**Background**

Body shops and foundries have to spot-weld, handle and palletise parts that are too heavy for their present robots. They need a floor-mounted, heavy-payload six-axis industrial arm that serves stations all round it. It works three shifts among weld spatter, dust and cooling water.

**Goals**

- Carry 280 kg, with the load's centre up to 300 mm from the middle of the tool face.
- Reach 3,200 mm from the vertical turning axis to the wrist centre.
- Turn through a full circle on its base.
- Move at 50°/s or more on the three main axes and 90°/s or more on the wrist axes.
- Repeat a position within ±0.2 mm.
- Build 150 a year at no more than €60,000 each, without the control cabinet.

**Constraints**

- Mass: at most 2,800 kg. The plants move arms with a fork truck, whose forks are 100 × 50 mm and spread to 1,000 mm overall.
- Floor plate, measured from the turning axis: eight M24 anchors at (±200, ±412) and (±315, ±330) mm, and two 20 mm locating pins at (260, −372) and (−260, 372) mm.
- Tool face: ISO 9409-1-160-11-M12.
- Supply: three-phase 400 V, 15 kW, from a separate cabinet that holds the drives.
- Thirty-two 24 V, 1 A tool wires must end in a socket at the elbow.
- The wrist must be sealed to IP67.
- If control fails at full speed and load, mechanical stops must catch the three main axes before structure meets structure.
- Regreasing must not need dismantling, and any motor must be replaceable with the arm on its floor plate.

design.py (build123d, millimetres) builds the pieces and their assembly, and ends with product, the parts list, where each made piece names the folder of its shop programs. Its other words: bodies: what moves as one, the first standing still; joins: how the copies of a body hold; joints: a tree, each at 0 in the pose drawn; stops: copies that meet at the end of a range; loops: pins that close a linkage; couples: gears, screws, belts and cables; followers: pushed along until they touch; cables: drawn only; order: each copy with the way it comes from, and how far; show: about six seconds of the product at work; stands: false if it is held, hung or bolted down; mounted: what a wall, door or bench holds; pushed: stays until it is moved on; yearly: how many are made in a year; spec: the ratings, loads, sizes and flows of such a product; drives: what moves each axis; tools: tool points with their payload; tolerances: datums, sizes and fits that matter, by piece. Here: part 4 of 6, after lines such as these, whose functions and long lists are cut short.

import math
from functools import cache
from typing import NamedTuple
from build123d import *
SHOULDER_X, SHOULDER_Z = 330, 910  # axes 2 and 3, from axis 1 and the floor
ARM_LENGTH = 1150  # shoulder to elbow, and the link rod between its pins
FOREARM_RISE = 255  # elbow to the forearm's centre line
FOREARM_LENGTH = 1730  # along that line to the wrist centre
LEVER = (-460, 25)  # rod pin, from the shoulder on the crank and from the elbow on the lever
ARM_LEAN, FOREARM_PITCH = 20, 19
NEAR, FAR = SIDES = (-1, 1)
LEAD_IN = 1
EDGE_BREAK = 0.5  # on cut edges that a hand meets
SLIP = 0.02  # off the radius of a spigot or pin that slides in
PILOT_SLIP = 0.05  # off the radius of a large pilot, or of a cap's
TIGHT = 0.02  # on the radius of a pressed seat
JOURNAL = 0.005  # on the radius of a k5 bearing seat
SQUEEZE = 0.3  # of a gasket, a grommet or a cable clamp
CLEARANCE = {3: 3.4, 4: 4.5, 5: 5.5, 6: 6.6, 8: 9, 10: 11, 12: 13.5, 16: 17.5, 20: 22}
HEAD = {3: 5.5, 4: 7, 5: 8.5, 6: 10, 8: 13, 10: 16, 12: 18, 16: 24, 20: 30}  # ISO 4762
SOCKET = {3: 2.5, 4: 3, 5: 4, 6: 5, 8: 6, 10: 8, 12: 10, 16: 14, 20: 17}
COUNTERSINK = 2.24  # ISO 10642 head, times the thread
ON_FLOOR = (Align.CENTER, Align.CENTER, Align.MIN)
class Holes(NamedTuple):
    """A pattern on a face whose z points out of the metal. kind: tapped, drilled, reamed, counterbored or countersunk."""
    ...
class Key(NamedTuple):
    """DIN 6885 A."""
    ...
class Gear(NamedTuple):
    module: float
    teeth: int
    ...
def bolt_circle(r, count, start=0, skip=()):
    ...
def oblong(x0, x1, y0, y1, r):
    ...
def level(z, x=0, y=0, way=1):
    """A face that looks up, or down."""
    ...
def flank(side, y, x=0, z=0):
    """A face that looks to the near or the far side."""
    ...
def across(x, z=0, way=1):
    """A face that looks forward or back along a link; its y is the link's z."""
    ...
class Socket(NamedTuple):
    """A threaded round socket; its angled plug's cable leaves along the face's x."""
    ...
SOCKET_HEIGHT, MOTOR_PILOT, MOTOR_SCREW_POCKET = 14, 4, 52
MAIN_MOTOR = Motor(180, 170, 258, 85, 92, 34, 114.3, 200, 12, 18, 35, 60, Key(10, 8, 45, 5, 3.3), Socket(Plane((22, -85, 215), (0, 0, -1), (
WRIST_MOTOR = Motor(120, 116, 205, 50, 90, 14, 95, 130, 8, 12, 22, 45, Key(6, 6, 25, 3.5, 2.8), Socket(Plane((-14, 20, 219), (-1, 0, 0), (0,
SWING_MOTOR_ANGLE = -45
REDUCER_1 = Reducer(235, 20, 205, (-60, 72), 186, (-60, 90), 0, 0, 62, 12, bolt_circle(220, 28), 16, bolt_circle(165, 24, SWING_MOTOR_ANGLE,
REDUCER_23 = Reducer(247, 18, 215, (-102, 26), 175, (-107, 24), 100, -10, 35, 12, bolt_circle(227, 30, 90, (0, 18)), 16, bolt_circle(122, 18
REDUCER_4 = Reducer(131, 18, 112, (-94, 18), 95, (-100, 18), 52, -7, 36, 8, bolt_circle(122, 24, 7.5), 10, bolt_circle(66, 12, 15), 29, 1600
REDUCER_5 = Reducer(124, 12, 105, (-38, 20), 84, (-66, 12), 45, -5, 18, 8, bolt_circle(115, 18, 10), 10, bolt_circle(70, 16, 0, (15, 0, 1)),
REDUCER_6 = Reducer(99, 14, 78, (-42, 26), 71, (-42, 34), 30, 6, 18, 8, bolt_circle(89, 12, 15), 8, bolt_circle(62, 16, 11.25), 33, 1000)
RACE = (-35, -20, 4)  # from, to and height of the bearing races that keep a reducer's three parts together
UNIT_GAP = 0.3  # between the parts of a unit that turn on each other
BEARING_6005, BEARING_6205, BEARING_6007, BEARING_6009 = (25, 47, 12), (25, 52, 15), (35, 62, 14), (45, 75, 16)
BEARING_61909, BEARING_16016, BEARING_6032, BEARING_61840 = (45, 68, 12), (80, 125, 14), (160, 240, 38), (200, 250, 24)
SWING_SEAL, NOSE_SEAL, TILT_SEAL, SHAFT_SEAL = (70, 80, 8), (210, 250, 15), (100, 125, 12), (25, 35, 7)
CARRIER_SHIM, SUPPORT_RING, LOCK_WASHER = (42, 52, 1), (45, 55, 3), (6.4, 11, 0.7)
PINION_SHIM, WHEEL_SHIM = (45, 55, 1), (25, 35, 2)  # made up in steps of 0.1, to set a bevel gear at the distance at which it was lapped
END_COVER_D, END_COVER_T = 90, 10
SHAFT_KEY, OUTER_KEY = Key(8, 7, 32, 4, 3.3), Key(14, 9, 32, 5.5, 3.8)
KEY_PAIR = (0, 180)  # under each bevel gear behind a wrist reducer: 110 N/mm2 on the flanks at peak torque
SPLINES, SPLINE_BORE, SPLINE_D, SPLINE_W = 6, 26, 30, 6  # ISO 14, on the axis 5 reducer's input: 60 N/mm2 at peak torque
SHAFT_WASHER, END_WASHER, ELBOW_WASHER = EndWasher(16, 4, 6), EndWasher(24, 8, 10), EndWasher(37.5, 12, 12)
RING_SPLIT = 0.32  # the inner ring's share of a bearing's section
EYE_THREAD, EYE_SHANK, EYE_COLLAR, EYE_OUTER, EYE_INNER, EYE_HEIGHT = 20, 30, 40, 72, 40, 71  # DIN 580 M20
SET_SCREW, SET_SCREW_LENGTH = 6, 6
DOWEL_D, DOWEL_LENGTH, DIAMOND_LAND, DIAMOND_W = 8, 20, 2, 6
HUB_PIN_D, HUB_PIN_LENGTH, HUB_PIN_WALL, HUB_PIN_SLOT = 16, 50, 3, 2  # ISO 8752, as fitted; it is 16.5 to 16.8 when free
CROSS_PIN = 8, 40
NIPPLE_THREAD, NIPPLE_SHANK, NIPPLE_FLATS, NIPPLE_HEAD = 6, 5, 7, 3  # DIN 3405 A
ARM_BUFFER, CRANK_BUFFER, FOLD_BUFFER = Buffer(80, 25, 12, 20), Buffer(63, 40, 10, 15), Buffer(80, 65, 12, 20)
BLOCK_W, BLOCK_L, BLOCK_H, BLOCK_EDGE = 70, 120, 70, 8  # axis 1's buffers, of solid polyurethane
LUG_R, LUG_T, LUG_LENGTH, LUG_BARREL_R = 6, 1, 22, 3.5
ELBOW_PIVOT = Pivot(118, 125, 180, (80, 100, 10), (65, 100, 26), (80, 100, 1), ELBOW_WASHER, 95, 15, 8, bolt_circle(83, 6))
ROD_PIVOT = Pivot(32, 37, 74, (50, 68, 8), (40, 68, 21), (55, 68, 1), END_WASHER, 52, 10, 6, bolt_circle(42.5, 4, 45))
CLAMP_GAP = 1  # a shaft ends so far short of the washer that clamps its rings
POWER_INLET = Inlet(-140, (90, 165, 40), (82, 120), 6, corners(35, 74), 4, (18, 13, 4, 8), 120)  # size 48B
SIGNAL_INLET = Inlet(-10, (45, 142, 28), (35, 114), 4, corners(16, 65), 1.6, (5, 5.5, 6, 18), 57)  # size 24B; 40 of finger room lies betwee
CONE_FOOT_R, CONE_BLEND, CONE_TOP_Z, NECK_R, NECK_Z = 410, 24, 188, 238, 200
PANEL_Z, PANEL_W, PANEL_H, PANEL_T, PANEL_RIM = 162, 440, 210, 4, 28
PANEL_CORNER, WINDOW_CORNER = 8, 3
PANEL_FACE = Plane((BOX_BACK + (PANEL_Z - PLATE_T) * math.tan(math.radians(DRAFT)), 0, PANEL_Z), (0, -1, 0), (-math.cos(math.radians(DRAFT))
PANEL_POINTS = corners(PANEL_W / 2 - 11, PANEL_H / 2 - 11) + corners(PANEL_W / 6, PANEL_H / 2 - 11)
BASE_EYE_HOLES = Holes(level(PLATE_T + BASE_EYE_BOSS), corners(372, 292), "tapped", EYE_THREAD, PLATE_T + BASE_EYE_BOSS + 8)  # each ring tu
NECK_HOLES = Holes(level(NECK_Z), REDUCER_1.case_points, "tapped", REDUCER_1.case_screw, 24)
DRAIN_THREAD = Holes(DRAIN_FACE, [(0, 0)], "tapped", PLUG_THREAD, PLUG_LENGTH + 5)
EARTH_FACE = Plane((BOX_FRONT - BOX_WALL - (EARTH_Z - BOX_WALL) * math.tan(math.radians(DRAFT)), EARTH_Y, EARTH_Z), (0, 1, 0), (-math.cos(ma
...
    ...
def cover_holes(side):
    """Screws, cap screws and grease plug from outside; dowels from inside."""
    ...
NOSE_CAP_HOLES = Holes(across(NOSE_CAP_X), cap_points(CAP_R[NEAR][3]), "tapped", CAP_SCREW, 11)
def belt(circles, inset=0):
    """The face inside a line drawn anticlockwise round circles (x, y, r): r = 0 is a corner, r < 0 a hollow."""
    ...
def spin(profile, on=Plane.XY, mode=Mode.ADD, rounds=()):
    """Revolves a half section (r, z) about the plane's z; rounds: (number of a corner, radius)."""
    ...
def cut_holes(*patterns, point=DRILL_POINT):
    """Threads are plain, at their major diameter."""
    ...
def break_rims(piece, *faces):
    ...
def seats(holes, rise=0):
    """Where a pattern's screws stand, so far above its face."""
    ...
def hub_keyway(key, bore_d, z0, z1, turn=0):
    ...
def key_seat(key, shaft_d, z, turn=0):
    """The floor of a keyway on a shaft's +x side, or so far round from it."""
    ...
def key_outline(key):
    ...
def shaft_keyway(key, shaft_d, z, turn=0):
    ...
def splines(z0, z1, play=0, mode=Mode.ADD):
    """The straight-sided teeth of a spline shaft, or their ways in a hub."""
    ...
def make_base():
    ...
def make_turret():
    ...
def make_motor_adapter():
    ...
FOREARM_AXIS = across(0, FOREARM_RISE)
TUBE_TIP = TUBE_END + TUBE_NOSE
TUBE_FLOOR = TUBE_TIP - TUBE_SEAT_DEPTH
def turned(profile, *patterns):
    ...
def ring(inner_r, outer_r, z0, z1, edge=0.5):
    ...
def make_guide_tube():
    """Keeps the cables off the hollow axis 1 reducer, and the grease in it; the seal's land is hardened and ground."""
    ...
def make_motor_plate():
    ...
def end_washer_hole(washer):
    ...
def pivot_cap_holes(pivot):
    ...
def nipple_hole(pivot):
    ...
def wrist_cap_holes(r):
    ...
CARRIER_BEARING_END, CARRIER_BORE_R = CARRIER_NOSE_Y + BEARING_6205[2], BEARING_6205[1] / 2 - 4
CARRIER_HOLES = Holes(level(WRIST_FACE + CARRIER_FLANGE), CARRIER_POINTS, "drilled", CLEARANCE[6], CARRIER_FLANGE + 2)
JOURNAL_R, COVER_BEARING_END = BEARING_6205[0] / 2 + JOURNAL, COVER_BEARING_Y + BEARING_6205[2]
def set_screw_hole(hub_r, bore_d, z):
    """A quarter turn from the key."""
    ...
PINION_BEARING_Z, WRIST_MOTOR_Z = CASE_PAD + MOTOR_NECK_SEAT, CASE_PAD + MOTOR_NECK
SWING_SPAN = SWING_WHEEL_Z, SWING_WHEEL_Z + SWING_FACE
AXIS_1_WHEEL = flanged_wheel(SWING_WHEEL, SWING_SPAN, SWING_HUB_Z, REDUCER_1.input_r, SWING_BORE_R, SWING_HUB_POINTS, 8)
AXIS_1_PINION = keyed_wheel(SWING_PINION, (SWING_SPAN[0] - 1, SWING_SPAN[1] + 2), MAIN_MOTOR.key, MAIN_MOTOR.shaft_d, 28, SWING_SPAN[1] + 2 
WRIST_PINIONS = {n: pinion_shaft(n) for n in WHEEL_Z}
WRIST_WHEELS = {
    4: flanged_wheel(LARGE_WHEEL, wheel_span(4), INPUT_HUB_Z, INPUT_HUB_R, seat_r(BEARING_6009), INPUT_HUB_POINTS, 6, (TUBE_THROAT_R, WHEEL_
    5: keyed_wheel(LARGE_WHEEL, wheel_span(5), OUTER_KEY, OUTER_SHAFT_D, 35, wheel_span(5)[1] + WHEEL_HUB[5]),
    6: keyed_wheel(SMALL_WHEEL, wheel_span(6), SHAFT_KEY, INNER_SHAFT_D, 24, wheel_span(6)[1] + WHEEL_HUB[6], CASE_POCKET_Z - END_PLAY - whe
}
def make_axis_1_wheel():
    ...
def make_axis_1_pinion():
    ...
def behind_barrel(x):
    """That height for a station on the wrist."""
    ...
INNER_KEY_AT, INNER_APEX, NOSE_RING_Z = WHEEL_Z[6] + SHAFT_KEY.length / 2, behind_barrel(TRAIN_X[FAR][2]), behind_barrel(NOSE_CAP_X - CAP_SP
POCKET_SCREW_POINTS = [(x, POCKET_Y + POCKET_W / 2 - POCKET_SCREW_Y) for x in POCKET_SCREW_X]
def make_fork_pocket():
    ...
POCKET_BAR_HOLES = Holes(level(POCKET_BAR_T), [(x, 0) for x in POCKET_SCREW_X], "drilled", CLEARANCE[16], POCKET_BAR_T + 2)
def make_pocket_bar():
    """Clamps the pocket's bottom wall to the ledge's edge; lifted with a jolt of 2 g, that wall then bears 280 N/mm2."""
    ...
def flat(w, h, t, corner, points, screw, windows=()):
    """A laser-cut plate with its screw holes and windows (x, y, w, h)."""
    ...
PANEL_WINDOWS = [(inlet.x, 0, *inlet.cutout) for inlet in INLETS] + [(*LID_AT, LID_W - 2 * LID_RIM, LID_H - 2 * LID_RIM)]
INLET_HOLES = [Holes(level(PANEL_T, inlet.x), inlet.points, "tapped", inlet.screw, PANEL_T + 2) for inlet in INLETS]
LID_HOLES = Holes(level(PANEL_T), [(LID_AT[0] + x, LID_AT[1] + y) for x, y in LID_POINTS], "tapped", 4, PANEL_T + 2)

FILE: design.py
BRACKET_HOLES = Holes(level(0, way=-1), [(x, -y) for x, y in BRACKET_POINTS], "tapped", 4, PANEL_T + 2)


def panel_blank():
    return flat(PANEL_W, PANEL_H, PANEL_T, PANEL_CORNER, PANEL_POINTS, 6, PANEL_WINDOWS)


def make_connector_panel():
    with BuildPart() as panel:
        add(panel_blank())
        chamfer([edge for face in panel.faces().filter_by(Plane.XY) for wire in face.wires() if len(wire.edges()) > 1 for edge in wire.edges()], EDGE_BREAK)
        cut_holes(*INLET_HOLES, LID_HOLES, BRACKET_HOLES)
    return panel.part


def make_panel_gasket():
    return flat(PANEL_W, PANEL_H, GASKET_T, PANEL_CORNER, PANEL_POINTS, 6, [(0, 0, PANEL_W - 2 * PANEL_RIM, PANEL_H - 2 * PANEL_RIM)])


def make_lid_gasket():
    return flat(LID_W, LID_H, GASKET_T, 6, LID_POINTS, 4, [(0, 0, LID_W - 2 * LID_RIM, LID_H - 2 * LID_RIM)])


def make_battery_lid():
    """Carries the battery board on its inside."""
    with BuildPart() as lid:
        add(flat(LID_W, LID_H, LID_T, 6, LID_POINTS, 4))
        cut_holes(Holes(level(LID_T), BOARD_POINTS, "drilled", CLEARANCE[3], LID_T + 1))
    return lid.part


def make_battery_board():
    """Keeps the six encoders counting while the cabinet is off."""
    with BuildPart() as board:
        Box(BOARD_W, BOARD_H, BOARD_T, align=ON_FLOOR)
        cut_holes(Holes(level(BOARD_T), BOARD_POINTS, "drilled", BOARD_HOLE, BOARD_T + 1))
        cut_holes(Holes(level(BOARD_T), [(x + a, y + b) for x, y in CELL_POINTS for a, b in CELL_PEGS], "drilled", CELL_PEG_D, BOARD_T + 1))
    return board.part


def bent(plane, path, t, width):
    """A strip along the middle line path, its inside bends as round as it is thick."""
    with BuildSketch(plane, mode=Mode.PRIVATE) as section:
        with BuildLine():
            FilletPolyline(*path, radius=1.5 * t)
        trace(line_width=t)
    extrude(section.sketch, width, dir=plane.z_dir)


GUARD_HOLES = Holes(level(GUARD_T), GUARD_POINTS, "drilled", CLEARANCE[6], GUARD_T + 1)


def make_motor_guard():
    """Stands round the motor's lower corner."""
    middle, low = GUARD_X + GUARD_T / 2, GUARD_Y[0] - 1.5 * GUARD_T
    with BuildPart() as guard:
        bent(flank(NEAR, -GUARD_Y[1]), [(GUARD_X + GUARD_FOOT, GUARD_T / 2), (middle, GUARD_T / 2), (middle, GUARD_LENGTH)], GUARD_T, GUARD_FOOT_W)
        bent(level(GUARD_LIP_START), [(middle, GUARD_Y[1]), (middle, low), (GUARD_X - GUARD_LIP, low)], GUARD_T, GUARD_LENGTH - GUARD_LIP_START)
        cut_holes(GUARD_HOLES)
    return guard.part


BRACKET_TIP = BRACKET_EYE[0] - GRIP_EAR_END
BRACKET_SADDLE_HOLES = Holes(level(BRACKET_T - BRACKET_DEPTH, *BRACKET_EYE), SADDLE_POINTS, "tapped", GUIDE_HOLES.size, BRACKET_T + 2)


def make_harness_bracket():
    """Holds the bundle at the base's end of its twist, so that none reaches the inlets."""
    web, under = BRACKET_X + BRACKET_T / 2, BRACKET_T / 2 - BRACKET_DEPTH
    path = [(BRACKET_X + BRACKET_FOOT, -BRACKET_T / 2), (web, -BRACKET_T / 2), (web, under), (BRACKET_TIP, under)]
    with BuildPart() as bracket:
        bent(flank(NEAR, -BRACKET_EYE[1] - BRACKET_W / 2), path, BRACKET_T, BRACKET_W)
        cut_holes(Holes(level(0), BRACKET_POINTS, "drilled", CLEARANCE[4], BRACKET_T + 1))
        cut_holes(Holes(level(BRACKET_T - BRACKET_DEPTH), [BRACKET_EYE], "drilled", 2 * GUIDE_BORE_R, BRACKET_T + 1), BRACKET_SADDLE_HOLES)
    return bracket.part


def grip_blank(side):
    """Half of a split clamp, on that side of its slit."""
    with BuildPart() as half:
        with BuildSketch():
            Circle(GUIDE_COLLAR_R)
            RectangleRounded(2 * GRIP_EAR_END, GRIP_SLIT + 2 * GRIP_EAR, 2)
            Circle(GUIDE_BORE_R - SQUEEZE, mode=Mode.SUBTRACT)
            split(bisect_by=flank(side, GRIP_SLIT / 2))
        extrude(amount=GRIP_T)
    return half.part


GRIP_POINTS = [(s * GRIP_SCREW_X, 0) for s in SIDES]
SADDLE_HOLES = [
    Holes(level(GRIP_T), SADDLE_POINTS, "drilled", CLEARANCE[GUIDE_HOLES.size], GRIP_T + 1),
    Holes(flank(FAR, GRIP_SLIT / 2 + GRIP_EAR, 0, GRIP_T / 2), GRIP_POINTS, "drilled", CLEARANCE[5], GRIP_EAR + 1),
]
BOW_HOLES = Holes(flank(FAR, -GRIP_SLIT / 2, 0, GRIP_T / 2), GRIP_POINTS, "tapped", 5, GRIP_EAR + 2)


def make_clamp_saddle():
    """Screwed to the guide tube or to the harness bracket."""
    with BuildPart() as saddle:
        add(grip_blank(FAR))
        cut_holes(*SADDLE_HOLES)
    return saddle.part


def make_clamp_bow():
    """Two screws draw it to the saddle."""
    with BuildPart() as bow:
        add(grip_blank(NEAR))
        cut_holes(BOW_HOLES)
    return bow.part


SLIDER_TIERS = [  # outline, from the floor up to that height
    (
        [(RAIL_X[0] + 8, s * (RAIL_HALF - 8), 8) for s in (1, -1)] + [(RAIL_X[1] - 2, 2 - RAIL_HALF, 2), (RAIL_X[1] + SLIDER_FILLET, -SLIDER_HALF - SLIDER_FILLET, -SLIDER_FILLET)]
        + [(SLIDER_FRONT - 3, s * (SLIDER_HALF - 3), 3) for s in SIDES] + [(RAIL_X[1] + SLIDER_FILLET, SLIDER_HALF + SLIDER_FILLET, -SLIDER_FILLET), (RAIL_X[1] - 2, RAIL_HALF - 2, 2)],
        KEEPER_Z - SLIDER_PLAY - SLIDER_Z,
    ),
    (oblong(FINGER_X[0], SLIDER_FRONT, -SLIDER_HALF, SLIDER_HALF, 3), BLOCK_H),
    (oblong(*FINGER_X, -SLIDER_HALF, SLIDER_HALF, 3), FINGER_TOP - SLIDER_Z),
]


def make_stop_slider():
    """A rail, on it the block that meets the buffers, and on that the finger. At 150 kN the finger bears 110 N/mm2 and the rail 340."""
    with BuildPart() as slider:
        for outline, height in SLIDER_TIERS:
            extrude(belt(outline), height, dir=(0, 0, 1))
    return slider.part


KEEPER_OUTLINE = oblong(*KEEPER_X, 1 - WAY_HALF, WAY_HALF - 1, WAY_CORNER)
KEEPER_SINKS = KEEPER_HOLES._replace(face=level(KEEPER_T), kind="countersunk", depth=KEEPER_T + 2)


def make_slider_keeper():
    """Lies flush in the box's roof, over the slider's rail."""
    with BuildPart() as keeper:
        extrude(belt(KEEPER_OUTLINE), KEEPER_T, dir=(0, 0, 1))
        break_rims(keeper, level(0, way=-1), level(KEEPER_T))
        cut_holes(KEEPER_SINKS)
    return keeper.part


def make_cable_strap():
    """Holds the wrist motors' cables in the lower arm, and again on the lever's far side."""
    side, top = (STRAP_SPAN + STRAP_T) / 2, STRAP_HEIGHT + STRAP_T / 2
    half = [(side + STRAP_T / 2 + STRAP_FOOT, STRAP_T / 2), (side, STRAP_T / 2), (side, top)]
    with BuildPart() as strap:
        bent(flank(NEAR, -STRAP_W / 2), half + [(-x, z) for x, z in half[::-1]], STRAP_T, STRAP_W)
        cut_holes(Holes(level(STRAP_T), STRAP_POINTS, "drilled", CLEARANCE[6], STRAP_T + 1))
    return strap.part


# ================================================================ Bought parts
def hexagon_socket(top, flats, depth):
    hexagon = Face(Wire.make_polygon(bolt_circle(flats / math.sqrt(3), 6)))
    extrude(level(top) * hexagon, depth, dir=(0, 0, -1), mode=Mode.SUBTRACT)


@cache
def make_screw(d, length, sunk=False):
    """ISO 4762, or ISO 10642 if sunk."""
    with BuildPart() as screw:
        if sunk:
            head = COUNTERSINK * d / 2
            spin([(0, -length), (d / 2, -length, 0.5), (d / 2, d / 2 - head), (head, 0), (0, 0)])
            hexagon_socket(0, SOCKET[d] - 1, 0.4 * d)
        else:
            spin([(0, -length), (d / 2, -length, min(0.6, 0.12 * d)), (d / 2, 0), (HEAD[d] / 2, 0), (HEAD[d] / 2, d, 0.1 * d), (0, d)])
            hexagon_socket(d, SOCKET[d], 0.55 * d)
    return screw.part


@cache
def make_headless(d, length):
    """A set screw or a grease plug."""
    with BuildPart() as screw:
        spin([(0, -length), (d / 2, -length, 0.6), (d / 2, 0), (0, 0)])
        hexagon_socket(0, d / 2, length / 2)
    return screw.part


def make_grease_nipple():
    """Funnel type, which stands almost flush."""
    with BuildPart() as nipple:
        with BuildSketch():
            RegularPolygon(NIPPLE_FLATS / 2, 6, major_radius=False)
        extrude(amount=NIPPLE_HEAD)
        spin([(0, -NIPPLE_SHANK), (NIPPLE_THREAD / 2, -NIPPLE_SHANK, 0.5), (NIPPLE_THREAD / 2, 0), (0, 0)])
        spin([(0, NIPPLE_HEAD - 2), (1, NIPPLE_HEAD - 2), (NIPPLE_THREAD / 2, NIPPLE_HEAD), (0, NIPPLE_HEAD)], mode=Mode.SUBTRACT)
    return nipple.part


def make_hub_pin():
    """Its slot lies along y, the line of its load."""
    r = HUB_PIN_D / 2
    with BuildPart() as pin:
        spin([(r - HUB_PIN_WALL, 0), (r, 0, HUB_PIN_WALL / 2), (r, HUB_PIN_LENGTH, HUB_PIN_WALL / 2), (r - HUB_PIN_WALL, HUB_PIN_LENGTH)])
        Box(HUB_PIN_SLOT, r, HUB_PIN_LENGTH, align=(Align.CENTER, Align.MIN, Align.MIN), mode=Mode.SUBTRACT)
    return pin.part


def make_dowel(d=DOWEL_D, length=DOWEL_LENGTH):
    return turned([(0, 0), (d / 2, 0, 0.1 * d), (d / 2, length, 0.1 * d), (0, length)])


def make_diamond_pin():
    """Its upper half is relieved along x, the line to the round dowel."""
    r, land, half = DOWEL_D / 2, DIAMOND_LAND / 2, DIAMOND_W / 2
    with BuildPart() as pin:
        spin([(0, 0), (r + TIGHT, 0, 0.8), (r + TIGHT, DOWEL_LENGTH / 2), (0, DOWEL_LENGTH / 2)])
        with BuildSketch(level(DOWEL_LENGTH / 2)):
            Circle(r - SLIP)
            Polygon((half, 0), (land, r), (-land, r), (-half, 0), (-land, -r), (land, -r), align=None, mode=Mode.INTERSECT)
        extrude(amount=DOWEL_LENGTH / 2)
        spin([(r - 0.8, DOWEL_LENGTH), (r, DOWEL_LENGTH - 0.8), (r, DOWEL_LENGTH)], mode=Mode.SUBTRACT)
    return pin.part


def make_harness_grommet():
    """Grips the bundle at each end of its twist: the three thick cables in the middle, the others round them."""
    with BuildPart() as grommet:
        spin([(0, -GROMMET_NECK), (GUIDE_BORE_R + SQUEEZE, -GROMMET_NECK, LEAD_IN), (GUIDE_BORE_R + SQUEEZE, GROMMET_HEAD, LEAD_IN), (0, GROMMET_HEAD)])
        for lane in LANES:
            with Locations(level(GROMMET_HEAD, *lane.bundle)):
                Hole(lane.d / 2)
    return grommet.part


def make_loom_clamp():
    """Lies under a strap, which squeezes it on the cables; a lip at each end keeps it there."""
    with BuildPart() as clamp:
        with BuildSketch(Plane.XZ):
            with Locations((0, (STRAP_HEIGHT + SQUEEZE) / 2)):
                RectangleRounded(STRAP_SPAN, STRAP_HEIGHT + SQUEEZE, STRAP_T + SQUEEZE)
            for lane in (lane for lane in LANES if lane.loom is not None):
                with Locations((lane.loom, STRAP_HEIGHT / 2)):
                    Circle(lane.d / 2, mode=Mode.SUBTRACT)
        extrude(amount=STRAP_W / 2 + CLAMP_LIP, both=True)
        with Locations((0, 0, STRAP_HEIGHT)), GridLocations(0, STRAP_W + CLAMP_LIP, 1, 2):
            Box(STRAP_SPAN - 3 * STRAP_T, CLAMP_LIP, STRAP_T, align=ON_FLOOR)
    return clamp.part


def make_earth_lug():
    """A ring, and along x the barrel that is crimped on the wire."""
    with BuildPart() as lug:
        extrude(belt([(0, 0, LUG_R), (LUG_LENGTH - 8, 0, LUG_BARREL_R - 1)]), LUG_T, dir=(0, 0, 1))
        spin([(0, LUG_LENGTH / 2), (LUG_BARREL_R, LUG_LENGTH / 2), (LUG_BARREL_R, LUG_LENGTH), (0, LUG_LENGTH)], across(0, LUG_BARREL_R + LUG_T / 4))
        Hole(CLEARANCE[EARTH_HOLES.size] / 2)
    return lug.part


def make_key(key):
    with BuildPart() as bar:
        extrude(key_outline(key), key.height, dir=(0, 0, 1))
    return bar.part


def make_eye_bolt():
    with BuildPart() as eye:
        spin([(0, -EYE_SHANK), (EYE_THREAD / 2, -EYE_SHANK, 1), (EYE_THREAD / 2, 0), (EYE_COLLAR / 2, 0), (EYE_COLLAR / 2, 5), (EYE_COLLAR / 2 - 6, 13), (0, 13)])
        with Locations((0, 0, EYE_HEIGHT - EYE_OUTER / 2 + 0.5)):
            Torus((EYE_OUTER + EYE_INNER) / 4, (EYE_OUTER - EYE_INNER) / 4 - 0.5, rotation=(90, 0, 90))
    return eye.part


def make_buffer(buffer):
    r, stud = buffer.thread / 2, buffer.stud
    with BuildPart() as body:
        spin([(0, -stud), (r, -stud, 0.6), (r, 0), (buffer.d / 2, 0), (buffer.d / 2, buffer.height), (0, buffer.height)], rounds=[(5, buffer.height / 5)])
    return body.part


BLOCK_SINK = Holes(level(BLOCK_H), [(0, 0)], "counterbored", BLOCK_HOLES.size, BLOCK_H + 1, 22)


def make_swing_buffer():
    """One screw, near the end that stands on the trough's wall, keeps it in its place."""
    with BuildPart() as block:
        extrude(belt(oblong(-BLOCK_W / 2, BLOCK_W / 2, BLOCK_SCREW_IN - BLOCK_L, BLOCK_SCREW_IN, BLOCK_EDGE)), BLOCK_H, dir=(0, 0, 1))
        cut_holes(BLOCK_SINK)
    return block.part


def make_standoff():
    with BuildPart() as standoff:
        with BuildSketch():
            RegularPolygon(HEAD[3] / 2, 6, major_radius=False)
            Circle(1.5, mode=Mode.SUBTRACT)
        extrude(amount=STANDOFF)
    return standoff.part


def ring_split(bearing):
    return (bearing[0] + RING_SPLIT * (bearing[1] - bearing[0])) / 2


@cache
def make_inner_ring(bearing):
    return turned(ring(bearing[0] / 2, ring_split(bearing), 0, bearing[2], 0.2))


@cache
def make_outer_ring(bearing):
    return turned(ring(ring_split(bearing) + UNIT_GAP, bearing[1] / 2, 0, bearing[2], 0.3))


@cache
def make_seal(size):
    """A rotary shaft seal, open toward +z."""
    r, outside, width = size[0] / 2, size[1] / 2, size[2]
    wall = width / 4
    return turned([(r + wall / 2, 0), (outside, 0, 0.3), (outside, width, 0.3), (outside - wall, width), (outside - wall, wall), (r + 1.3 * wall, wall), (r + 1.3 * wall, width - wall), (r, width - 1.5 * wall)])


def make_end_cover():
    """Closes the crank hub's bore against the reducer's grease."""
    r = END_COVER_D / 2
    return turned([(r - 3, -END_COVER_T), (r, -END_COVER_T, 0.5), (r, 0, 0.5), (0, 0), (0, -2), (r - 3, -2)])


def make_washer(size):
    return turned([(r, z) for r, z, _ in ring(size[0] / 2 + PILOT_SLIP, size[1] / 2 - PILOT_SLIP, 0, size[2])])


def motor_section(motor, z0, z1, size):
    """A length of the housing, with the ways for its four screws."""
    with BuildSketch(level(z0), mode=Mode.PRIVATE) as section:
        RectangleRounded(size, size, 9)
        with Locations(*bolt_circle(motor.circle / 2, 4, 45)):
            Circle(CLEARANCE[motor.screw] / 2, mode=Mode.SUBTRACT)
    extrude(section.sketch, z1 - z0, dir=(0, 0, 1))


def corner_reliefs(motor, z0, z1):
    """Room for the screws' heads."""
    near = motor.circle / 2 * math.sqrt(0.5) - HEAD[motor.screw] / 2 - 1
    for turn in range(0, 360, 90):
        extrude(level(z0).rotated((0, 0, turn)) * belt(oblong(near, motor.frame, near, motor.frame, HEAD[motor.screw] / 2)), z1 - z0, dir=(0, 0, 1), mode=Mode.SUBTRACT)


def add_socket(socket, root=0):
    spin([(0, -root), (socket.thread / 2 + 3, -root), (socket.thread / 2 + 3, 0), (socket.thread / 2, 0), (socket.thread / 2, SOCKET_HEIGHT, 0.5), (0, SOCKET_HEIGHT)], socket.face)


def rotor_profile(motor, gap=0):
    """Shaft, magnets, brake disc and the encoder's stub."""
    r, magnets, disc = motor.shaft_d / 2 + gap, 0.3 * motor.body + gap, motor.length - motor.brake / 2
    start, end = motor.flange + 22 - gap, motor.length - motor.brake - 15 + gap
    steps = [(r, start), (magnets, start), (magnets, end), (r, end), (r, disc - 4 - gap), (magnets, disc - 4 - gap), (magnets, disc + 4 + gap), (6 + gap, disc + 4 + gap), (6 + gap, motor.length + motor.cap / 2 + gap)]
    return [(0, -motor.shaft), (r, -motor.shaft, 0.5), *steps, (0, steps[-1][1])]


def make_stator(motor):
    end = motor.length - motor.brake
    with BuildPart() as stator:
        motor_section(motor, 0, motor.flange, motor.frame)
        motor_section(motor, motor.flange, end, motor.body)
        spin([(0, -MOTOR_PILOT), (motor.pilot_d / 2 - SLIP, -MOTOR_PILOT, 0.5), (motor.pilot_d / 2 - SLIP, 0), (0, 0)])
        corner_reliefs(motor, motor.flange, motor.flange + MOTOR_SCREW_POCKET if motor is MAIN_MOTOR else end)
        if motor is WRIST_MOTOR:  # cooling grooves
            with Locations((0, 0, motor.flange + 8)), PolarLocations(motor.body / 2, 4), Locations((0, -16), (0, 16)):
                Box(6, 8, end, align=ON_FLOOR, mode=Mode.SUBTRACT)
        spin(rotor_profile(motor, UNIT_GAP), mode=Mode.SUBTRACT)
    return stator.part


def make_brake(motor):
    with BuildPart() as brake:
        motor_section(motor, motor.length - motor.brake, motor.length, motor.body)
        chamfer(brake.faces().sort_by(Axis.Z)[-1].outer_wire().edges(), 3)
        if motor is MAIN_MOTOR:
            add_socket(motor.power, 5)
        else:
            corner_reliefs(motor, motor.flange, motor.length)
        spin(rotor_profile(motor, UNIT_GAP), mode=Mode.SUBTRACT)
    return brake.part


def make_encoder(motor):
    top = motor.length + motor.cap
    with BuildPart() as encoder:
        spin([(0, motor.length), (motor.cap_d / 2, motor.length), (motor.cap_d / 2, top), (0, top)], rounds=[(2, motor.cap / 4)])
        add_socket(motor.signal, 30 if motor is MAIN_MOTOR else 3)
        if motor is WRIST_MOTOR:
            add_socket(motor.power, 3)
        spin(rotor_profile(motor, UNIT_GAP), mode=Mode.SUBTRACT)
    return encoder.part


SHAFT_END_HOLE = Holes(level(-MAIN_MOTOR.shaft, way=-1), [(0, 0)], "tapped", 10, 22)
INPUT_SCREW_HOLE = Holes(level(REDUCER_23.body[0], way=-1), [(0, 0)], "counterbored", 10, MOTOR_PLATE_TOP - MAIN_MOTOR.shaft - REDUCER_23.body[0] + 1, 12)


def make_rotor(motor):
    with BuildPart() as rotor:
        spin(rotor_profile(motor))
        shaft_keyway(motor.key, motor.shaft_d, motor.key_at)
        cut_holes(*([SHAFT_END_HOLE] if motor is MAIN_MOTOR else []))
    return rotor.part


def make_plug(socket):
    r, (reach, _, height) = socket.thread / 2, socket.outlet
    with BuildPart() as plug:
        spin([(r, 1), (r + 3, 1, 0.5), (r + 3, SOCKET_HEIGHT + 3, 1), (0.8 * r, SOCKET_HEIGHT + 3), (0.8 * r, height + 0.9 * r, 0.3 * r), (0, height + 0.9 * r), (0, SOCKET_HEIGHT), (r, SOCKET_HEIGHT)])
        spin([(0, 0), (0.7 * r, 0), (0.7 * r, reach - r), (0.85 * r, reach - r), (0.85 * r, reach, 0.2 * r), (0, reach)], across(0, height))
    return plug.part


def race(radius, gap=0):
    r, (low, high, height) = radius + gap, RACE
    return [(r, low - gap), (r + height, low - gap), (r + height, high + gap), (r, high + gap)]


def make_reducer_case(reducer):
    r, (low, high) = reducer.body_r - PILOT_SLIP, reducer.body
    collar = [(r, reducer.flange), (r, high, LEAD_IN)] if high > reducer.flange else []
    profile = [(reducer.output_r + UNIT_GAP, low), (r, low, LEAD_IN), (r, 0), (reducer.flange_r, 0, 0.5), (reducer.flange_r, reducer.flange, 0.5), *collar, (reducer.output_r + UNIT_GAP, high), *race(reducer.output_r, UNIT_GAP)[::-1]]
    return turned(profile, Holes(level(reducer.flange), reducer.case_points, "drilled", CLEARANCE[reducer.case_screw], reducer.flange + 1))


OUTPUT_HEAD = 4  # the heads of an output's screws are sunk so deep; on axis 5 they lie under the gears


def output_holes(reducer):
    """Tapped where the output's face looks outward; else its screws pass right through."""
    low, high = reducer.output
    if reducer.pilot >= 0:
        return Holes(level(high), reducer.output_points, "tapped", reducer.output_screw, 2 * reducer.output_screw)
    return Holes(level(high), reducer.output_points, "counterbored", reducer.output_screw, high - low + 1, OUTPUT_HEAD)


def make_reducer_output(reducer):
    r, bore_r, (low, high) = reducer.output_r - PILOT_SLIP, reducer.input_r + UNIT_GAP, reducer.output
    pilot_r = reducer.pilot_r - PILOT_SLIP
    under = [(bore_r, low + reducer.pilot), (pilot_r, low + reducer.pilot, LEAD_IN), (pilot_r, low)] if reducer.pilot < 0 else [(bore_r, low)]
    over = [(pilot_r, high), (pilot_r, high + reducer.pilot, LEAD_IN), (bore_r, high + reducer.pilot)] if reducer.pilot > 0 else [(bore_r, high)]
    groove = [] if reducer is REDUCER_23 else race(reducer.input_r, UNIT_GAP)[::-1]
    return turned([*under, (r, low, LEAD_IN), *race(reducer.output_r, -PILOT_SLIP), (r, high, LEAD_IN), *over, *groove], output_holes(reducer))


AXIS_1_INPUT_HOLES = Holes(level(SWING_HUB_Z - NECK_Z), SWING_HUB_POINTS, "tapped", 8, 16)
AXIS_4_INPUT_HOLES = Holes(level(INPUT_HUB_Z), INPUT_HUB_POINTS, "tapped", 6, 11)
AXIS_6_KEY_AT = CROSS_KEY_Y - TILT_NOSE[1]


def make_axis_1_input():
    tube = ring(SWING_BORE_R, REDUCER_1.input_r - SLIP, REDUCER_1.body[0], SWING_HUB_Z - NECK_Z)
    return turned([*tube[:2], *race(REDUCER_1.input_r, -SLIP), *tube[2:]], AXIS_1_INPUT_HOLES)


def make_shoulder_input():
    r, bore_r, floor, top = REDUCER_23.input_r, MAIN_MOTOR.shaft_d / 2, MOTOR_PLATE_TOP - MAIN_MOTOR.shaft, MOTOR_PLATE_TOP - MOTOR_PILOT - 3
    with BuildPart() as shaft:
        spin([(0, REDUCER_23.body[0]), (r, REDUCER_23.body[0], LEAD_IN), (r, top, LEAD_IN), (bore_r, top, LEAD_IN), (bore_r, floor), (0, floor)])
        hub_keyway(MAIN_MOTOR.key, MAIN_MOTOR.shaft_d, floor, top)
        cut_holes(INPUT_SCREW_HOLE)
    return shaft.part


def make_axis_4_input():
    r, neck = REDUCER_4.input_r, REDUCER_4.output[1] + 2
    profile = [(INPUT_BORE_R, REDUCER_4.output[0]), (r, REDUCER_4.output[0]), *race(r), (r, neck), (INPUT_HUB_R - SLIP, neck), (INPUT_HUB_R - SLIP, INPUT_HUB_Z, 0.5), (INPUT_BORE_R, INPUT_HUB_Z, 0.5)]
    return turned(profile, AXIS_4_INPUT_HOLES)


def make_axis_5_input():
    r, seat, journal, end = REDUCER_5.input_r, OUTPUT_HUB_Y - WRIST_FACE, COVER_BEARING_Y - WRIST_FACE - CLAMP_GAP, COVER_BEARING_END - WRIST_FACE
    with BuildPart() as shaft:
        spin([(0, REDUCER_5.output[0]), (r, REDUCER_5.output[0]), *race(r), (r, seat), (SPLINE_BORE / 2, seat), (SPLINE_BORE / 2, journal), (JOURNAL_R, journal), (JOURNAL_R, end, LEAD_IN), (0, end)])
        splines(seat, journal)
    return shaft.part


def make_axis_6_input():
    r, seat, end = REDUCER_6.input_r, CARRIER_NOSE_Y + WHEEL_SHIM[2] - TILT_NOSE[1], CROSS_TIP_Y - TILT_NOSE[1]
    with BuildPart() as shaft:
        spin([(0, end), (JOURNAL_R, end, LEAD_IN), (JOURNAL_R, seat), (r, seat), *race(r), (r, REDUCER_6.output[1]), (0, REDUCER_6.output[1])])
        for turn in KEY_PAIR:
            shaft_keyway(SHAFT_KEY, BEARING_6205[0], AXIS_6_KEY_AT, turn)
    return shaft.part


class Bevel(NamedTuple):
    """One gear of a lapped pair, drawn from the cones' apex along +z to its back."""

    gear: Gear
    mate: Gear
    back: float
    bore_d: float
    hub_r: float
    key: Key
    keys: tuple = KEY_PAIR
    shimmed: bool = False  # its back is flat; else a boss bears on the bearing's inner ring

    @property
    def screw_hole(self):
        return set_screw_hole(self.hub_r, self.bore_d, self.back - 11)


AXIS_5_BEVEL_PINION = Bevel(*BEVEL_5, BEVEL_5_BACK, OUTER_SHAFT_D, 32, OUTER_KEY, (0,), shimmed=True)
AXIS_5_BEVEL_WHEEL = Bevel(*BEVEL_5[::-1], CARRIER_NOSE_Y, BEARING_6205[0], 26, SHAFT_KEY)
AXIS_6_BEVEL_PINION = Bevel(*BEVEL_6, CARRIER_NOSE_Y, BEARING_6205[0], 22, SHAFT_KEY)
AXIS_6_BEVEL_WHEEL = Bevel(*BEVEL_6[::-1], CARRIER_NOSE_Y, BEARING_6205[0], 22, SHAFT_KEY)


def bevel_teeth(gear, mate, bore_r, hub):
    """A cone on that hub, whose first corner lies under its heel. The teeth are drawn straight, and only up to the pitch cone."""
    m, heel = gear.module, Vector(gear.pitch_r, 0, mate.pitch_r + UNIT_GAP)
    inward = Vector(-heel.Z, 0, heel.X).normalized()
    under, toe, toe_root = heel + inward * 2.2 * m, heel * (1 - BEVEL_FACE), (heel + inward * 1.6 * m) * (1 - BEVEL_FACE)
    spin([(bore_r, toe_root.Z), *((p.X, p.Z) for p in (toe_root, toe, heel, under)), (hub[0][0], under.Z + 2), *hub])
    gap = [heel + inward * depth * m + Vector(0, half * m, 0) for depth, half in ((-0.5, -0.97), (-0.5, 0.97), (1.25, 0.33), (1.25, -0.33))]
    cutter = Solid.make_loft([Wire.make_polygon([p * k for p in gap]) for k in (0.95 - BEVEL_FACE, 1.05)])
    with PolarLocations(0, gear.teeth):
        add(cutter, mode=Mode.SUBTRACT)


def make_bevel(bevel):
    r = bevel.bore_d / 2 + SLIP / 2
    back = [(bevel.hub_r, bevel.back)] if bevel.shimmed else [(bevel.hub_r, bevel.back - 1), (r + 4, bevel.back - 1), (r + 4, bevel.back)]
    with BuildPart() as gear:
        bevel_teeth(bevel.gear, bevel.mate, r, [*back, (r, bevel.back, 0.5)])
        for turn in bevel.keys:
            hub_keyway(bevel.key, bevel.bore_d, bevel.back - bevel.key.length - 10, bevel.back, turn)
        cut_holes(bevel.screw_hole)
    return gear.part


def make_shaft_pinion():
    """The first axis 6 bevel pinion: pinned to the inner shaft, with a bearing on its hub."""
    r, journal, back = INNER_SHAFT_D / 2 + SLIP / 2, BEARING_61909[0] / 2 + JOURNAL, PINION_SHOULDER + BEARING_61909[2] + 2
    with BuildPart() as gear:
        bevel_teeth(*BEVEL_6, r, [(PINION_SHOULDER_R, PINION_SHOULDER), (journal, PINION_SHOULDER), (journal, back, LEAD_IN), (r, back, 0.5)])
        spin([(r, PINION_NOSE, 0.5), (SHOULDER_R, PINION_NOSE), (SHOULDER_R, PINION_SHOULDER), (r, PINION_SHOULDER)])
        cut_holes(Holes(flank(FAR, journal, 0, PINION_PIN), [(0, 0)], "reamed", CROSS_PIN[0], 2 * journal + 2))
    return gear.part


INLET_FLANGE, INLET_INSERT, LATCH_T, LATCH_PIVOT_D, LATCH_REACH = 4, 18, 2.5, 8, 12


def make_inlet(inlet):
    (w, h, height), (cut_w, cut_h) = inlet.size, inlet.cutout
    with BuildPart() as housing:
        add(flat(w, h, INLET_FLANGE, 4, inlet.points, inlet.screw))
        extrude(belt(oblong(-w / 2 + 1, w / 2 - 1, -cut_h / 2 - 3, cut_h / 2 + 3, 5)), height, dir=(0, 0, 1))
        insert = belt(oblong(-cut_w / 2, cut_w / 2, -cut_h / 2, cut_h / 2, 4), 0.5)
        extrude(insert, INLET_INSERT, dir=(0, 0, -1))
        extrude(level(height) * insert, height - 10, dir=(0, 0, -1), mode=Mode.SUBTRACT)
        with Locations((0, 0, 10)), GridLocations(*inlet.pins):
            Cylinder(inlet.pin_d / 2, 12, align=ON_FLOOR)
        for turn in (0, 180):  # a locking lever round each end, drawn shut and in one with the housing
            with BuildSketch(level(height / 3).rotated((0, 0, turn))), Locations((0, cut_h / 6)):
                Rectangle(inlet.over_levers, h / 2 + LATCH_REACH - cut_h / 6, align=(Align.CENTER, Align.MIN))
                Rectangle(inlet.over_levers - 2 * LATCH_T, h / 2 + LATCH_REACH - cut_h / 6 - LATCH_T, align=(Align.CENTER, Align.MIN), mode=Mode.SUBTRACT)
            extrude(amount=height / 2)
        for side in SIDES:
            with Locations(across(side * (w / 2 - 2), 7 * height / 12, side)), GridLocations(cut_h / 2, 0, 2, 1):
                Cylinder(LATCH_PIVOT_D / 2, (inlet.over_levers - w) / 2 + 1, align=ON_FLOOR)
    return housing.part


def make_user_box():
    """Ends the 32 user wires in a socket, which points away from the lever."""
    w, h, height = USER_BOX
    with BuildPart() as box:
        add(flat(w, h, 4, 6, USER_BOX_POINTS, 6))
        extrude(belt(oblong(-w / 2, w / 2, -h / 2 + 17, h / 2 - 17, 5)), height, dir=(0, 0, 1))
        add_socket(Socket(level(height), USER_SOCKET_D), 3)
    return box.part


UP = Location()
SHOULDER = Pos(SHOULDER_X, 0, SHOULDER_Z)
ARM = SHOULDER * Rot(0, -90 - ARM_LEAN, 0)
CRANK = SHOULDER * Rot(0, -FOREARM_PITCH, 0)
ELBOW = Pos((ARM * Pos(ARM_LENGTH, 0, 0)).position) * Rot(0, -FOREARM_PITCH, 0)
CRANK_PIN, LEVER_PIN = (link * Pos(LEVER[0], 0, LEVER[1]) for link in (CRANK, ELBOW))
ROD = Pos(CRANK_PIN.position) * Rot(0, -90 - ARM_LEAN, 0)
FOREARM, GEAR_CASE = ELBOW * FOREARM_AXIS.location, ELBOW * BARREL.location
WRIST = ELBOW * Pos(FOREARM_LENGTH, 0, FOREARM_RISE)
WRIST_AXIS, TILT_FACE = WRIST * across(0).location, WRIST * TILT_NOSE_HOLES.face.location
TOOL = TILT_FACE * Pos(0, 0, REDUCER_6.output[1])
AXIS_1 = Pos(0, 0, NECK_Z)

PANEL = PANEL_FACE.offset(GASKET_T - SQUEEZE).location
LID_SEAT = PANEL * Pos(*LID_AT, PANEL_T)
LID = LID_SEAT * Pos(0, 0, GASKET_T - SQUEEZE)
GRIPS = [GUIDE_HOLES.face.location, PANEL * BRACKET_SADDLE_HOLES.face.location]
GROMMETS = [Pos(0, 0, GUIDE_TOP_Z), GRIPS[1] * Rot(0, 0, -90)]
SLIDER, KEEPER = Pos(0, 0, SLIDER_Z), Pos(0, 0, KEEPER_Z)
SWING_BUFFERS = [seat * Rot(0, 0, 90 - 90 * s) for seat, s in zip(seats(BLOCK_HOLES), SIDES)]
EARTH = EARTH_FACE.location
BOARD = LID * Pos(0, 0, -STANDOFF) * Rot(180, 0, 0)
CHEEKS = [shoulder_face(s).location for s in SIDES]  # near: axis 3, far: axis 2
OUTPUTS = [link * flank(s, CHEEK_FACE).location for link, s in zip((CRANK, ARM), SIDES)]
HUB = CRANK * flank(NEAR, FOOT_FACE).location
CRANK_BEARING = ARM * flank(NEAR, CRANK_BEARING_Y - BEARING_61840[2]).location
POCKETS = [Pos(POCKET_X, s * (POCKET_Y + POCKET_W / 2), POCKET_Z) * Rot(0, 0, 90 + 90 * s) for s in SIDES]
POCKET_BARS = [pocket * Pos(0, POCKET_SCREW_POINTS[0][1], POCKET_WALL) for pocket in POCKETS]
GUARDS = [cheek_face * Pos(0, 0, MOTOR_PLATE_TOP) for cheek_face in CHEEKS]
STRAPS, USER_BOX_PLACE = [ARM * ARM_STRAP_FACE.location, ELBOW * STRAP_FACE.location], ELBOW * USER_BOX_FACE.location
NOSE_CAP = WRIST * NOSE_CAP_HOLES.face.location


def both_sides(*links):
    return [link * flank(s, 0).location for link in links for s in SIDES]


def raised(places, z):
    return [place * Pos(0, 0, z) for place in places]


def over(frames, holes, rise=0):
    """The screws' places for a hole pattern, in one frame or several."""
    return [frame * seat for frame in (frames if isinstance(frames, list) else [frames]) for seat in seats(holes, rise - holes.head)]


def meshed(driver, turn, direction, gear):
    """How a gear is turned to mesh with one that is turned by turn; it lies in that direction from it."""
    return direction + 180 + 180 / gear.teeth - driver.teeth / gear.teeth * (turn - direction)


def train_places(side):
    places, turn = [], 0
    for k, gear in enumerate(TRAIN[side]):
        turn = meshed(TRAIN[side][k - 1], turn, 180, gear) if k else 0
        places.append(WRIST_SIDE[side] * Pos(TRAIN_X[side][k], 0) * Rot(0, 0, turn))
    return places


ELBOW_EARS, ROD_EARS = both_sides(ARM * Pos(ARM_LENGTH, 0, 0)), both_sides(CRANK_PIN, LEVER_PIN)
WRIST_SIDE = dict(zip(SIDES, both_sides(WRIST)))
AXIS_5_TRAIN, AXIS_6_TRAIN = train_places(NEAR), train_places(FAR)
REDUCER_5_PLACE = WRIST_SIDE[NEAR] * Pos(0, 0, WRIST_FACE)
CROSS_SHAFTS = [AXIS_5_TRAIN[3], AXIS_6_TRAIN[2], AXIS_6_TRAIN[0]]
IDLERS = [AXIS_5_TRAIN[1], AXIS_5_TRAIN[2], AXIS_6_TRAIN[1]]
CARRIERS = [WRIST_SIDE[s] * Pos(TRAIN_X[s][k], 0) for s, k in ((NEAR, 3), (FAR, 2), (FAR, 0))]
CAPS = [(r, WRIST_SIDE[s] * Pos(x, 0, COVER_TOP - CAP_T)) for s in SIDES for x, r in zip(TRAIN_X[s], CAP_R[s])]
AXIS_5_APEX, AXIS_6_APEX = (GEAR_CASE * Pos(0, 0, behind_barrel(TRAIN_X[s][-1])) for s in SIDES)
BEVELS = [(AXIS_5_BEVEL_PINION, AXIS_5_APEX), (AXIS_5_BEVEL_WHEEL, CROSS_SHAFTS[0]), (AXIS_6_BEVEL_WHEEL, CROSS_SHAFTS[1]), (AXIS_6_BEVEL_PINION, CROSS_SHAFTS[2]), (AXIS_6_BEVEL_WHEEL, WRIST_AXIS)]
BEARINGS_6205 = raised(CROSS_SHAFTS, CARRIER_NOSE_Y) + raised(IDLERS, WRIST_FACE - BEARING_6205[2]) + raised(AXIS_5_TRAIN + AXIS_6_TRAIN, COVER_BEARING_Y) + raised([NOSE_CAP], -CAP_SPIGOT - BEARING_6205[2])
BEARINGS_6009 = [GEAR_CASE * Pos(0, 0, WHEEL_BEARING_Z), *(FOREARM * Pos(0, 0, x) for x in (TUBE_FLOOR, TUBE_TIP - BEARING_6009[2]))]
CARRIER_SHIMS = raised(CARRIERS, CARRIER_BEARING_END) + raised(BEARINGS_6205[-1:], -CARRIER_SHIM[2]) + raised([NOSE_CAP], -CAP_SPIGOT)
CROSS_PIN_PLACE = AXIS_6_APEX * flank(FAR, -CROSS_PIN[1] / 2, 0, PINION_PIN).location
TILT_BEARING = WRIST_SIDE[FAR] * Pos(0, 0, CARRIER_NOSE_Y)
FLIPPED = Rot(180, 0, 0)

AXIS_1_PINION_PLACE = Pos(*SWING_MOTOR_AT) * Rot(0, 0, meshed(SWING_WHEEL, 0, SWING_MOTOR_ANGLE, SWING_PINION))
MAIN_MOTORS = [SWING_MOTOR_FACE.location * Rot(0, 0, 180), GUARDS[1], GUARDS[0]]  # axes 1, 2, 3
MAIN_ROTORS = [AXIS_1_PINION_PLACE * Pos(0, 0, FLOOR_Z), *MAIN_MOTORS[1:]]
NECKS = [GEAR_CASE * Pos(*DRIVE_AT[n], CASE_PAD) for n in DRIVE_AT]
PINIONS = [GEAR_CASE * Pos(*DRIVE_AT[n]) * Rot(0, 0, meshed(DRIVE_WHEEL[n], 0, DRIVE_ANGLE[n], MOTOR_PINION)) for n in DRIVE_AT]
WRIST_MOTORS, WRIST_ROTORS = raised(NECKS, MOTOR_NECK), raised(PINIONS, WRIST_MOTOR_Z)
PLUG_TURN = (-90, 0, 0)  # the axis 1 motor's plugs lie sideways
POWER_PLUGS = [m * MAIN_MOTOR.power.face.location * Rot(0, 0, a) for m, a in zip(MAIN_MOTORS, PLUG_TURN)] + [m * WRIST_MOTOR.power.face.location for m in WRIST_MOTORS]
SIGNAL_PLUGS = [m * MAIN_MOTOR.signal.face.location * Rot(0, 0, a) for m, a in zip(MAIN_MOTORS, PLUG_TURN)] + [m * WRIST_MOTOR.signal.face.location for m in WRIST_MOTORS]


def keyed(places, key, shaft_d, *stations, turns=(0,)):
    return [place * key_seat(key, shaft_d, z, turn).location for place in places for z in stations for turn in turns]


def set_screw_place(place, hole, bore_d):
    """Its tip bears on the shaft."""
    return over(place, hole, bore_d / 2 + SET_SCREW_LENGTH - hole.face.origin.Y)[0]


SHAFT_KEYS = keyed([GEAR_CASE], SHAFT_KEY, INNER_SHAFT_D, INNER_KEY_AT) + keyed(CROSS_SHAFTS, SHAFT_KEY, BEARING_6205[0], CROSS_KEY_Y, turns=KEY_PAIR)
SHAFT_KEYS += keyed([TILT_FACE], SHAFT_KEY, BEARING_6205[0], AXIS_6_KEY_AT, turns=KEY_PAIR)
END_WASHERS = [MAIN_ROTORS[0] * SHAFT_END_HOLE.face.location, *raised(ROD_EARS, ROD_PIVOT.bearing_end)]  # the first keeps the axis 1 pinion up
ELBOW_WASHERS, SHAFT_WASHER_PLACE = raised(ELBOW_EARS, ELBOW_PIVOT.bearing_end), NOSE_CAP * Pos(0, 0, -CAP_SPIGOT)
CRANK_BUFFERS = over(CRANK, CRANK_BUFFER_HOLE) + over(ARM, BACK_BUFFER_HOLE)  # the second is on the lower arm's lug
HUB_PINS = [pin * Rot(0, 0, 360 * k / len(HUB_PIN_POINTS)) for k, pin in enumerate(over(HUB, HUB_HOLES[2], -HUB_PIN_LENGTH / 2))]
KEYED_GEARS = [(AXIS_1_PINION, AXIS_1_PINION_PLACE), *zip(WRIST_PINIONS.values(), PINIONS), (WRIST_WHEELS[5], GEAR_CASE), (WRIST_WHEELS[6], GEAR_CASE)]
SET_SCREWS = [set_screw_place(place, gear.holes[0], gear.keyway[1]) for gear, place in KEYED_GEARS] + [set_screw_place(place, gear.screw_hole, gear.bore_d) for gear, place in BEVELS]
GREASE_PLUGS = over(CHEEKS, ADAPTER_PLUG_HOLES) + over(GEAR_CASE, CASE_PLUG_HOLES) + over(WRIST, WRIST_PLUG_HOLES) + [p for s in SIDES for p in over(WRIST_SIDE[s], cover_holes(s)[2])]
GREASE_PLUGS += over(UP, DRAIN_THREAD, -0.5) + over(UP, FLOOR_PLUG_HOLES) + [p for holes in TILT_PLUG_HOLES for p in over(WRIST, holes, -0.5)]
NIPPLES = over(ELBOW_EARS, nipple_hole(ELBOW_PIVOT)) + over(ROD_EARS, nipple_hole(ROD_PIVOT))
PIN_PAIRS = [over(ELBOW, BARREL_HOLES[2], -DOWEL_LENGTH / 2), *(over(WRIST, cheek_holes(s)[1], -DOWEL_LENGTH / 2) for s in SIDES)]
DOWELS = [dowel for dowel, _ in PIN_PAIRS]
DIAMOND_PINS = [Plane(pin.position, dowel.position - pin.position, pin.z_axis.direction).location for dowel, pin in PIN_PAIRS]
DIAMOND_PINS += [pin * Rot(0, 0, 90) for pin in over(FOREARM, TUBE_PIN_HOLE, -DOWEL_LENGTH / 2)]  # its line runs to the tube's spigot


class Screws(NamedTuple):
    d: int
    length: int
    places: list
    sunk: bool = False


# Socket head screws are of class 12.9 and countersunk ones of 10.9, tightened in aluminium to half their torque;
SCREWS = {
    "Panel screw": Screws(6, 16, over(UP, PANEL_HOLES, GASKET_T - SQUEEZE + PANEL_T)),
    "Power inlet screw": Screws(6, 8, over(PANEL, INLET_HOLES[0], INLET_FLANGE)),
    "Inlet screw": Screws(4, 8, over(PANEL, INLET_HOLES[1], INLET_FLANGE)),
    "Saddle screw": Screws(4, 20, over(GRIPS, SADDLE_HOLES[0])),
    "Pinch screw": Screws(5, 25, over(GRIPS, SADDLE_HOLES[1])),
    "Lid screw": Screws(4, 8, over(PANEL, LID_HOLES, GASKET_T - SQUEEZE + LID_T)),
    "Bracket screw": Screws(4, 8, over(PANEL, BRACKET_HOLES, BRACKET_T)),
    "Earth screw": Screws(6, 10, over(UP, EARTH_HOLES, LUG_T + LOCK_WASHER[2])),
    "Standoff screw": Screws(3, 6, [frame * Pos(x, y, t) for frame, t in ((LID, LID_T), (BOARD, BOARD_T)) for x, y in BOARD_POINTS]),
    "Keeper screw": Screws(KEEPER_HOLES.size, 40, over(KEEPER, KEEPER_SINKS), True),
    "Buffer screw": Screws(BLOCK_HOLES.size, 60, over(SWING_BUFFERS, BLOCK_SINK)),
    "Base screw": Screws(12, 40, over(UP, NECK_HOLES, REDUCER_1.flange)),
    "Axis 1 wheel screw": Screws(8, 40, over(UP, AXIS_1_WHEEL.holes[0])),
    "Turret screw": Screws(16, 80, over(UP, FLOOR_HOLES)),
    "Pocket screw with thread lock": Screws(16, 45, over(POCKET_BARS, POCKET_BAR_HOLES)),
    "Main motor screw": Screws(12, 35, over(MAIN_MOTORS, motor_holes(MAIN_MOTOR, level(MAIN_MOTOR.flange), 0))),
    "Shoulder case screw": Screws(12, 55, over(CHEEKS, ADAPTER_HOLES)),
    "Shoulder output screw": Screws(16, 160, over(OUTPUTS, output_holes(REDUCER_23))),
    "Input screw": Screws(10, 120, over(CHEEKS, INPUT_SCREW_HOLE)),
    "Motor plate screw": Screws(8, 25, over(CHEEKS, MOTOR_PLATE_HOLES[0])),
    "Guard screw": Screws(6, 16, over(CHEEKS, MOTOR_PLATE_HOLES[2], GUARD_T)),
    "Hub screw": Screws(20, 120, over(HUB, HUB_HOLES[1])),
    "End screw": Screws(END_WASHER.screw, 25, over(END_WASHERS, end_washer_hole(END_WASHER)), True),
    "Elbow end screw": Screws(ELBOW_WASHER.screw, 35, over(ELBOW_WASHERS, end_washer_hole(ELBOW_WASHER)), True),
    "Shaft end screw": Screws(SHAFT_WASHER.screw, 16, over(SHAFT_WASHER_PLACE, end_washer_hole(SHAFT_WASHER)), True),
    "Elbow cap screw": Screws(8, 30, over(ELBOW_EARS, pivot_cap_holes(ELBOW_PIVOT)), True),
    "Rod cap screw": Screws(6, 20, over(ROD_EARS, pivot_cap_holes(ROD_PIVOT)), True),
    "Strap screw": Screws(6, 12, over(ARM, ARM_STRAP_HOLES, STRAP_T) + over(ELBOW, LEVER_HOLES[0], STRAP_T) + over(ELBOW, LEVER_HOLES[1], 4)),
    "Axis 4 case screw": Screws(8, 35, over(ELBOW, BARREL_HOLES[0], REDUCER_4.flange)),
    "Axis 4 output screw": Screws(10, 130, over(GEAR_CASE, output_holes(REDUCER_4))),
    "Axis 4 wheel screw": Screws(6, 20, over(GEAR_CASE, WRIST_WHEELS[4].holes[0])),
    "Gear case screw": Screws(10, 120, over(GEAR_CASE, CASE_HOLES[0])),
    "Neck screw": Screws(6, 70, over(NECKS, MOTOR_NECK_HOLES[1])),
    "Wrist motor screw": Screws(8, 25, over(NECKS, MOTOR_NECK_HOLES[0], WRIST_MOTOR.flange)),
    "Tube screw": Screws(12, 30, over(FOREARM, TUBE_BACK_HOLES)),
    "Wrist screw": Screws(12, 40, over(WRIST, WRIST_BACK_HOLES, SCREW_POCKET_WALL)),
    "Axis 5 case screw": Screws(8, 30, over(WRIST, cheek_holes(NEAR)[3], REDUCER_5.flange)),
    "Axis 5 output screw": Screws(10, 90, over(REDUCER_5_PLACE, output_holes(REDUCER_5))),
    "Carrier screw": Screws(6, 20, over(CARRIERS, CARRIER_HOLES)),
    "Cover screw": Screws(8, 35, [p for s in SIDES for p in over(WRIST_SIDE[s], cover_holes(s)[0])]),
    "Cap screw": Screws(CAP_SCREW, 16, [p for r, place in [*CAPS, (CAP_R[NEAR][3], NOSE_CAP)] for p in over(place, wrist_cap_holes(r))], True),
    "Axis 6 case screw": Screws(8, 30, over(WRIST, TILT_NOSE_HOLES, REDUCER_6.flange)),
    "Flange screw": Screws(8, 30, over(TOOL, TOOL_HOLES[2])),
}


def screws(name):
    d, length, places, sunk = SCREWS[name]
    return [place * make_screw(d, length, sunk) for place in places]


def each(places, piece):
    return [place * piece for place in places]


def seal_places(ears, pivot):
    return [place * FLIPPED for place in raised(ears, pivot.seal_at + pivot.seal[2])]


def cap_places(k):
    return [place for r, place in CAPS if r == CAP_R[NEAR][k]]


if __name__ == "__main__":
    assembly = Compound(children=[
        UP * make_base(),  # Base-1
        PANEL_FACE.location * make_panel_gasket(),  # Panel gasket-1
        PANEL * make_connector_panel(),  # Connector panel-1
        PANEL * INLET_HOLES[0].face.location * make_inlet(POWER_INLET),  # Power inlet-1
        PANEL * INLET_HOLES[1].face.location * make_inlet(SIGNAL_INLET),  # Inlet-1
        PANEL * make_harness_bracket(),  # Harness bracket-1
        EARTH * make_earth_lug(),  # Earth lug-1
        EARTH * Pos(0, 0, LUG_T) * make_washer(LOCK_WASHER),  # Lock washer-1
        LID_SEAT * make_lid_gasket(),  # Lid gasket-1
        LID * make_battery_lid(),  # Battery lid-1
        *each([LID * Pos(x, y, -STANDOFF) for x, y in BOARD_POINTS], make_standoff()),  # Standoff
        BOARD * make_battery_board(),  # Battery board-1
        *each(over(UP, BASE_EYE_HOLES) + over(UP, TURRET_EYE_HOLES), make_eye_bolt()),  # Eye bolt
        SLIDER * make_stop_slider(),  # Stop slider-1
        KEEPER * make_slider_keeper(),  # Slider keeper-1
        *each(SWING_BUFFERS, make_swing_buffer()),  # Swing buffer
        AXIS_1 * make_reducer_case(REDUCER_1),  # Axis 1 reducer case-1
        AXIS_1 * make_reducer_output(REDUCER_1),  # Axis 1 reducer output-1
        AXIS_1 * make_axis_1_input(),  # Axis 1 reducer input-1
        UP * make_axis_1_wheel(),  # Axis 1 wheel-1
        Pos(0, 0, SWING_SPAN[1] - LEAD_IN - SWING_SEAL[2]) * make_seal(SWING_SEAL),  # Axis 1 seal-1
        AXIS_1_PINION_PLACE * make_axis_1_pinion(),  # Axis 1 pinion-1
        UP * make_turret(),  # Turret-1
        UP * make_guide_tube(),  # Guide tube-1
        *each(GROMMETS, make_harness_grommet()),  # Harness grommet
        *each(GRIPS, make_clamp_saddle()),  # Clamp saddle
        *each(GRIPS, make_clamp_bow()),  # Clamp bow
        FORWARD_BUFFER_HOLE.face.location * make_buffer(ARM_BUFFER),  # Arm buffer-1
        *each(POCKETS, make_fork_pocket()),  # Fork pocket
        *each(POCKET_BARS, make_pocket_bar()),  # Pocket bar
        *each(CHEEKS, make_reducer_case(REDUCER_23)),  # Shoulder reducer case
        *each(OUTPUTS, make_reducer_output(REDUCER_23)),  # Shoulder reducer output
        *each(CHEEKS, make_shoulder_input()),  # Shoulder reducer input
        *each(CHEEKS, make_motor_adapter()),  # Motor adapter
        *each(CHEEKS, make_motor_plate()),  # Motor plate
        *each(GUARDS, make_motor_guard()),  # Motor guard
        *each(MAIN_MOTORS, make_stator(MAIN_MOTOR)),  # Main motor stator
        *each(MAIN_MOTORS, make_brake(MAIN_MOTOR)),  # Main motor brake
        *each(MAIN_MOTORS, make_encoder(MAIN_MOTOR)),  # Main motor encoder
        *each(MAIN_ROTORS, make_rotor(MAIN_MOTOR)),  # Main motor rotor
        *each(keyed(MAIN_ROTORS, MAIN_MOTOR.key, MAIN_MOTOR.shaft_d, MAIN_MOTOR.key_at), make_key(MAIN_MOTOR.key)),  # Main key
        *each(POWER_PLUGS[:3], make_plug(MAIN_MOTOR.power)),  # Main power plug
        *each(POWER_PLUGS[3:], make_plug(WRIST_MOTOR.power)),  # Wrist power plug
        *each(SIGNAL_PLUGS, make_plug(MAIN_MOTOR.signal)),  # Encoder plug
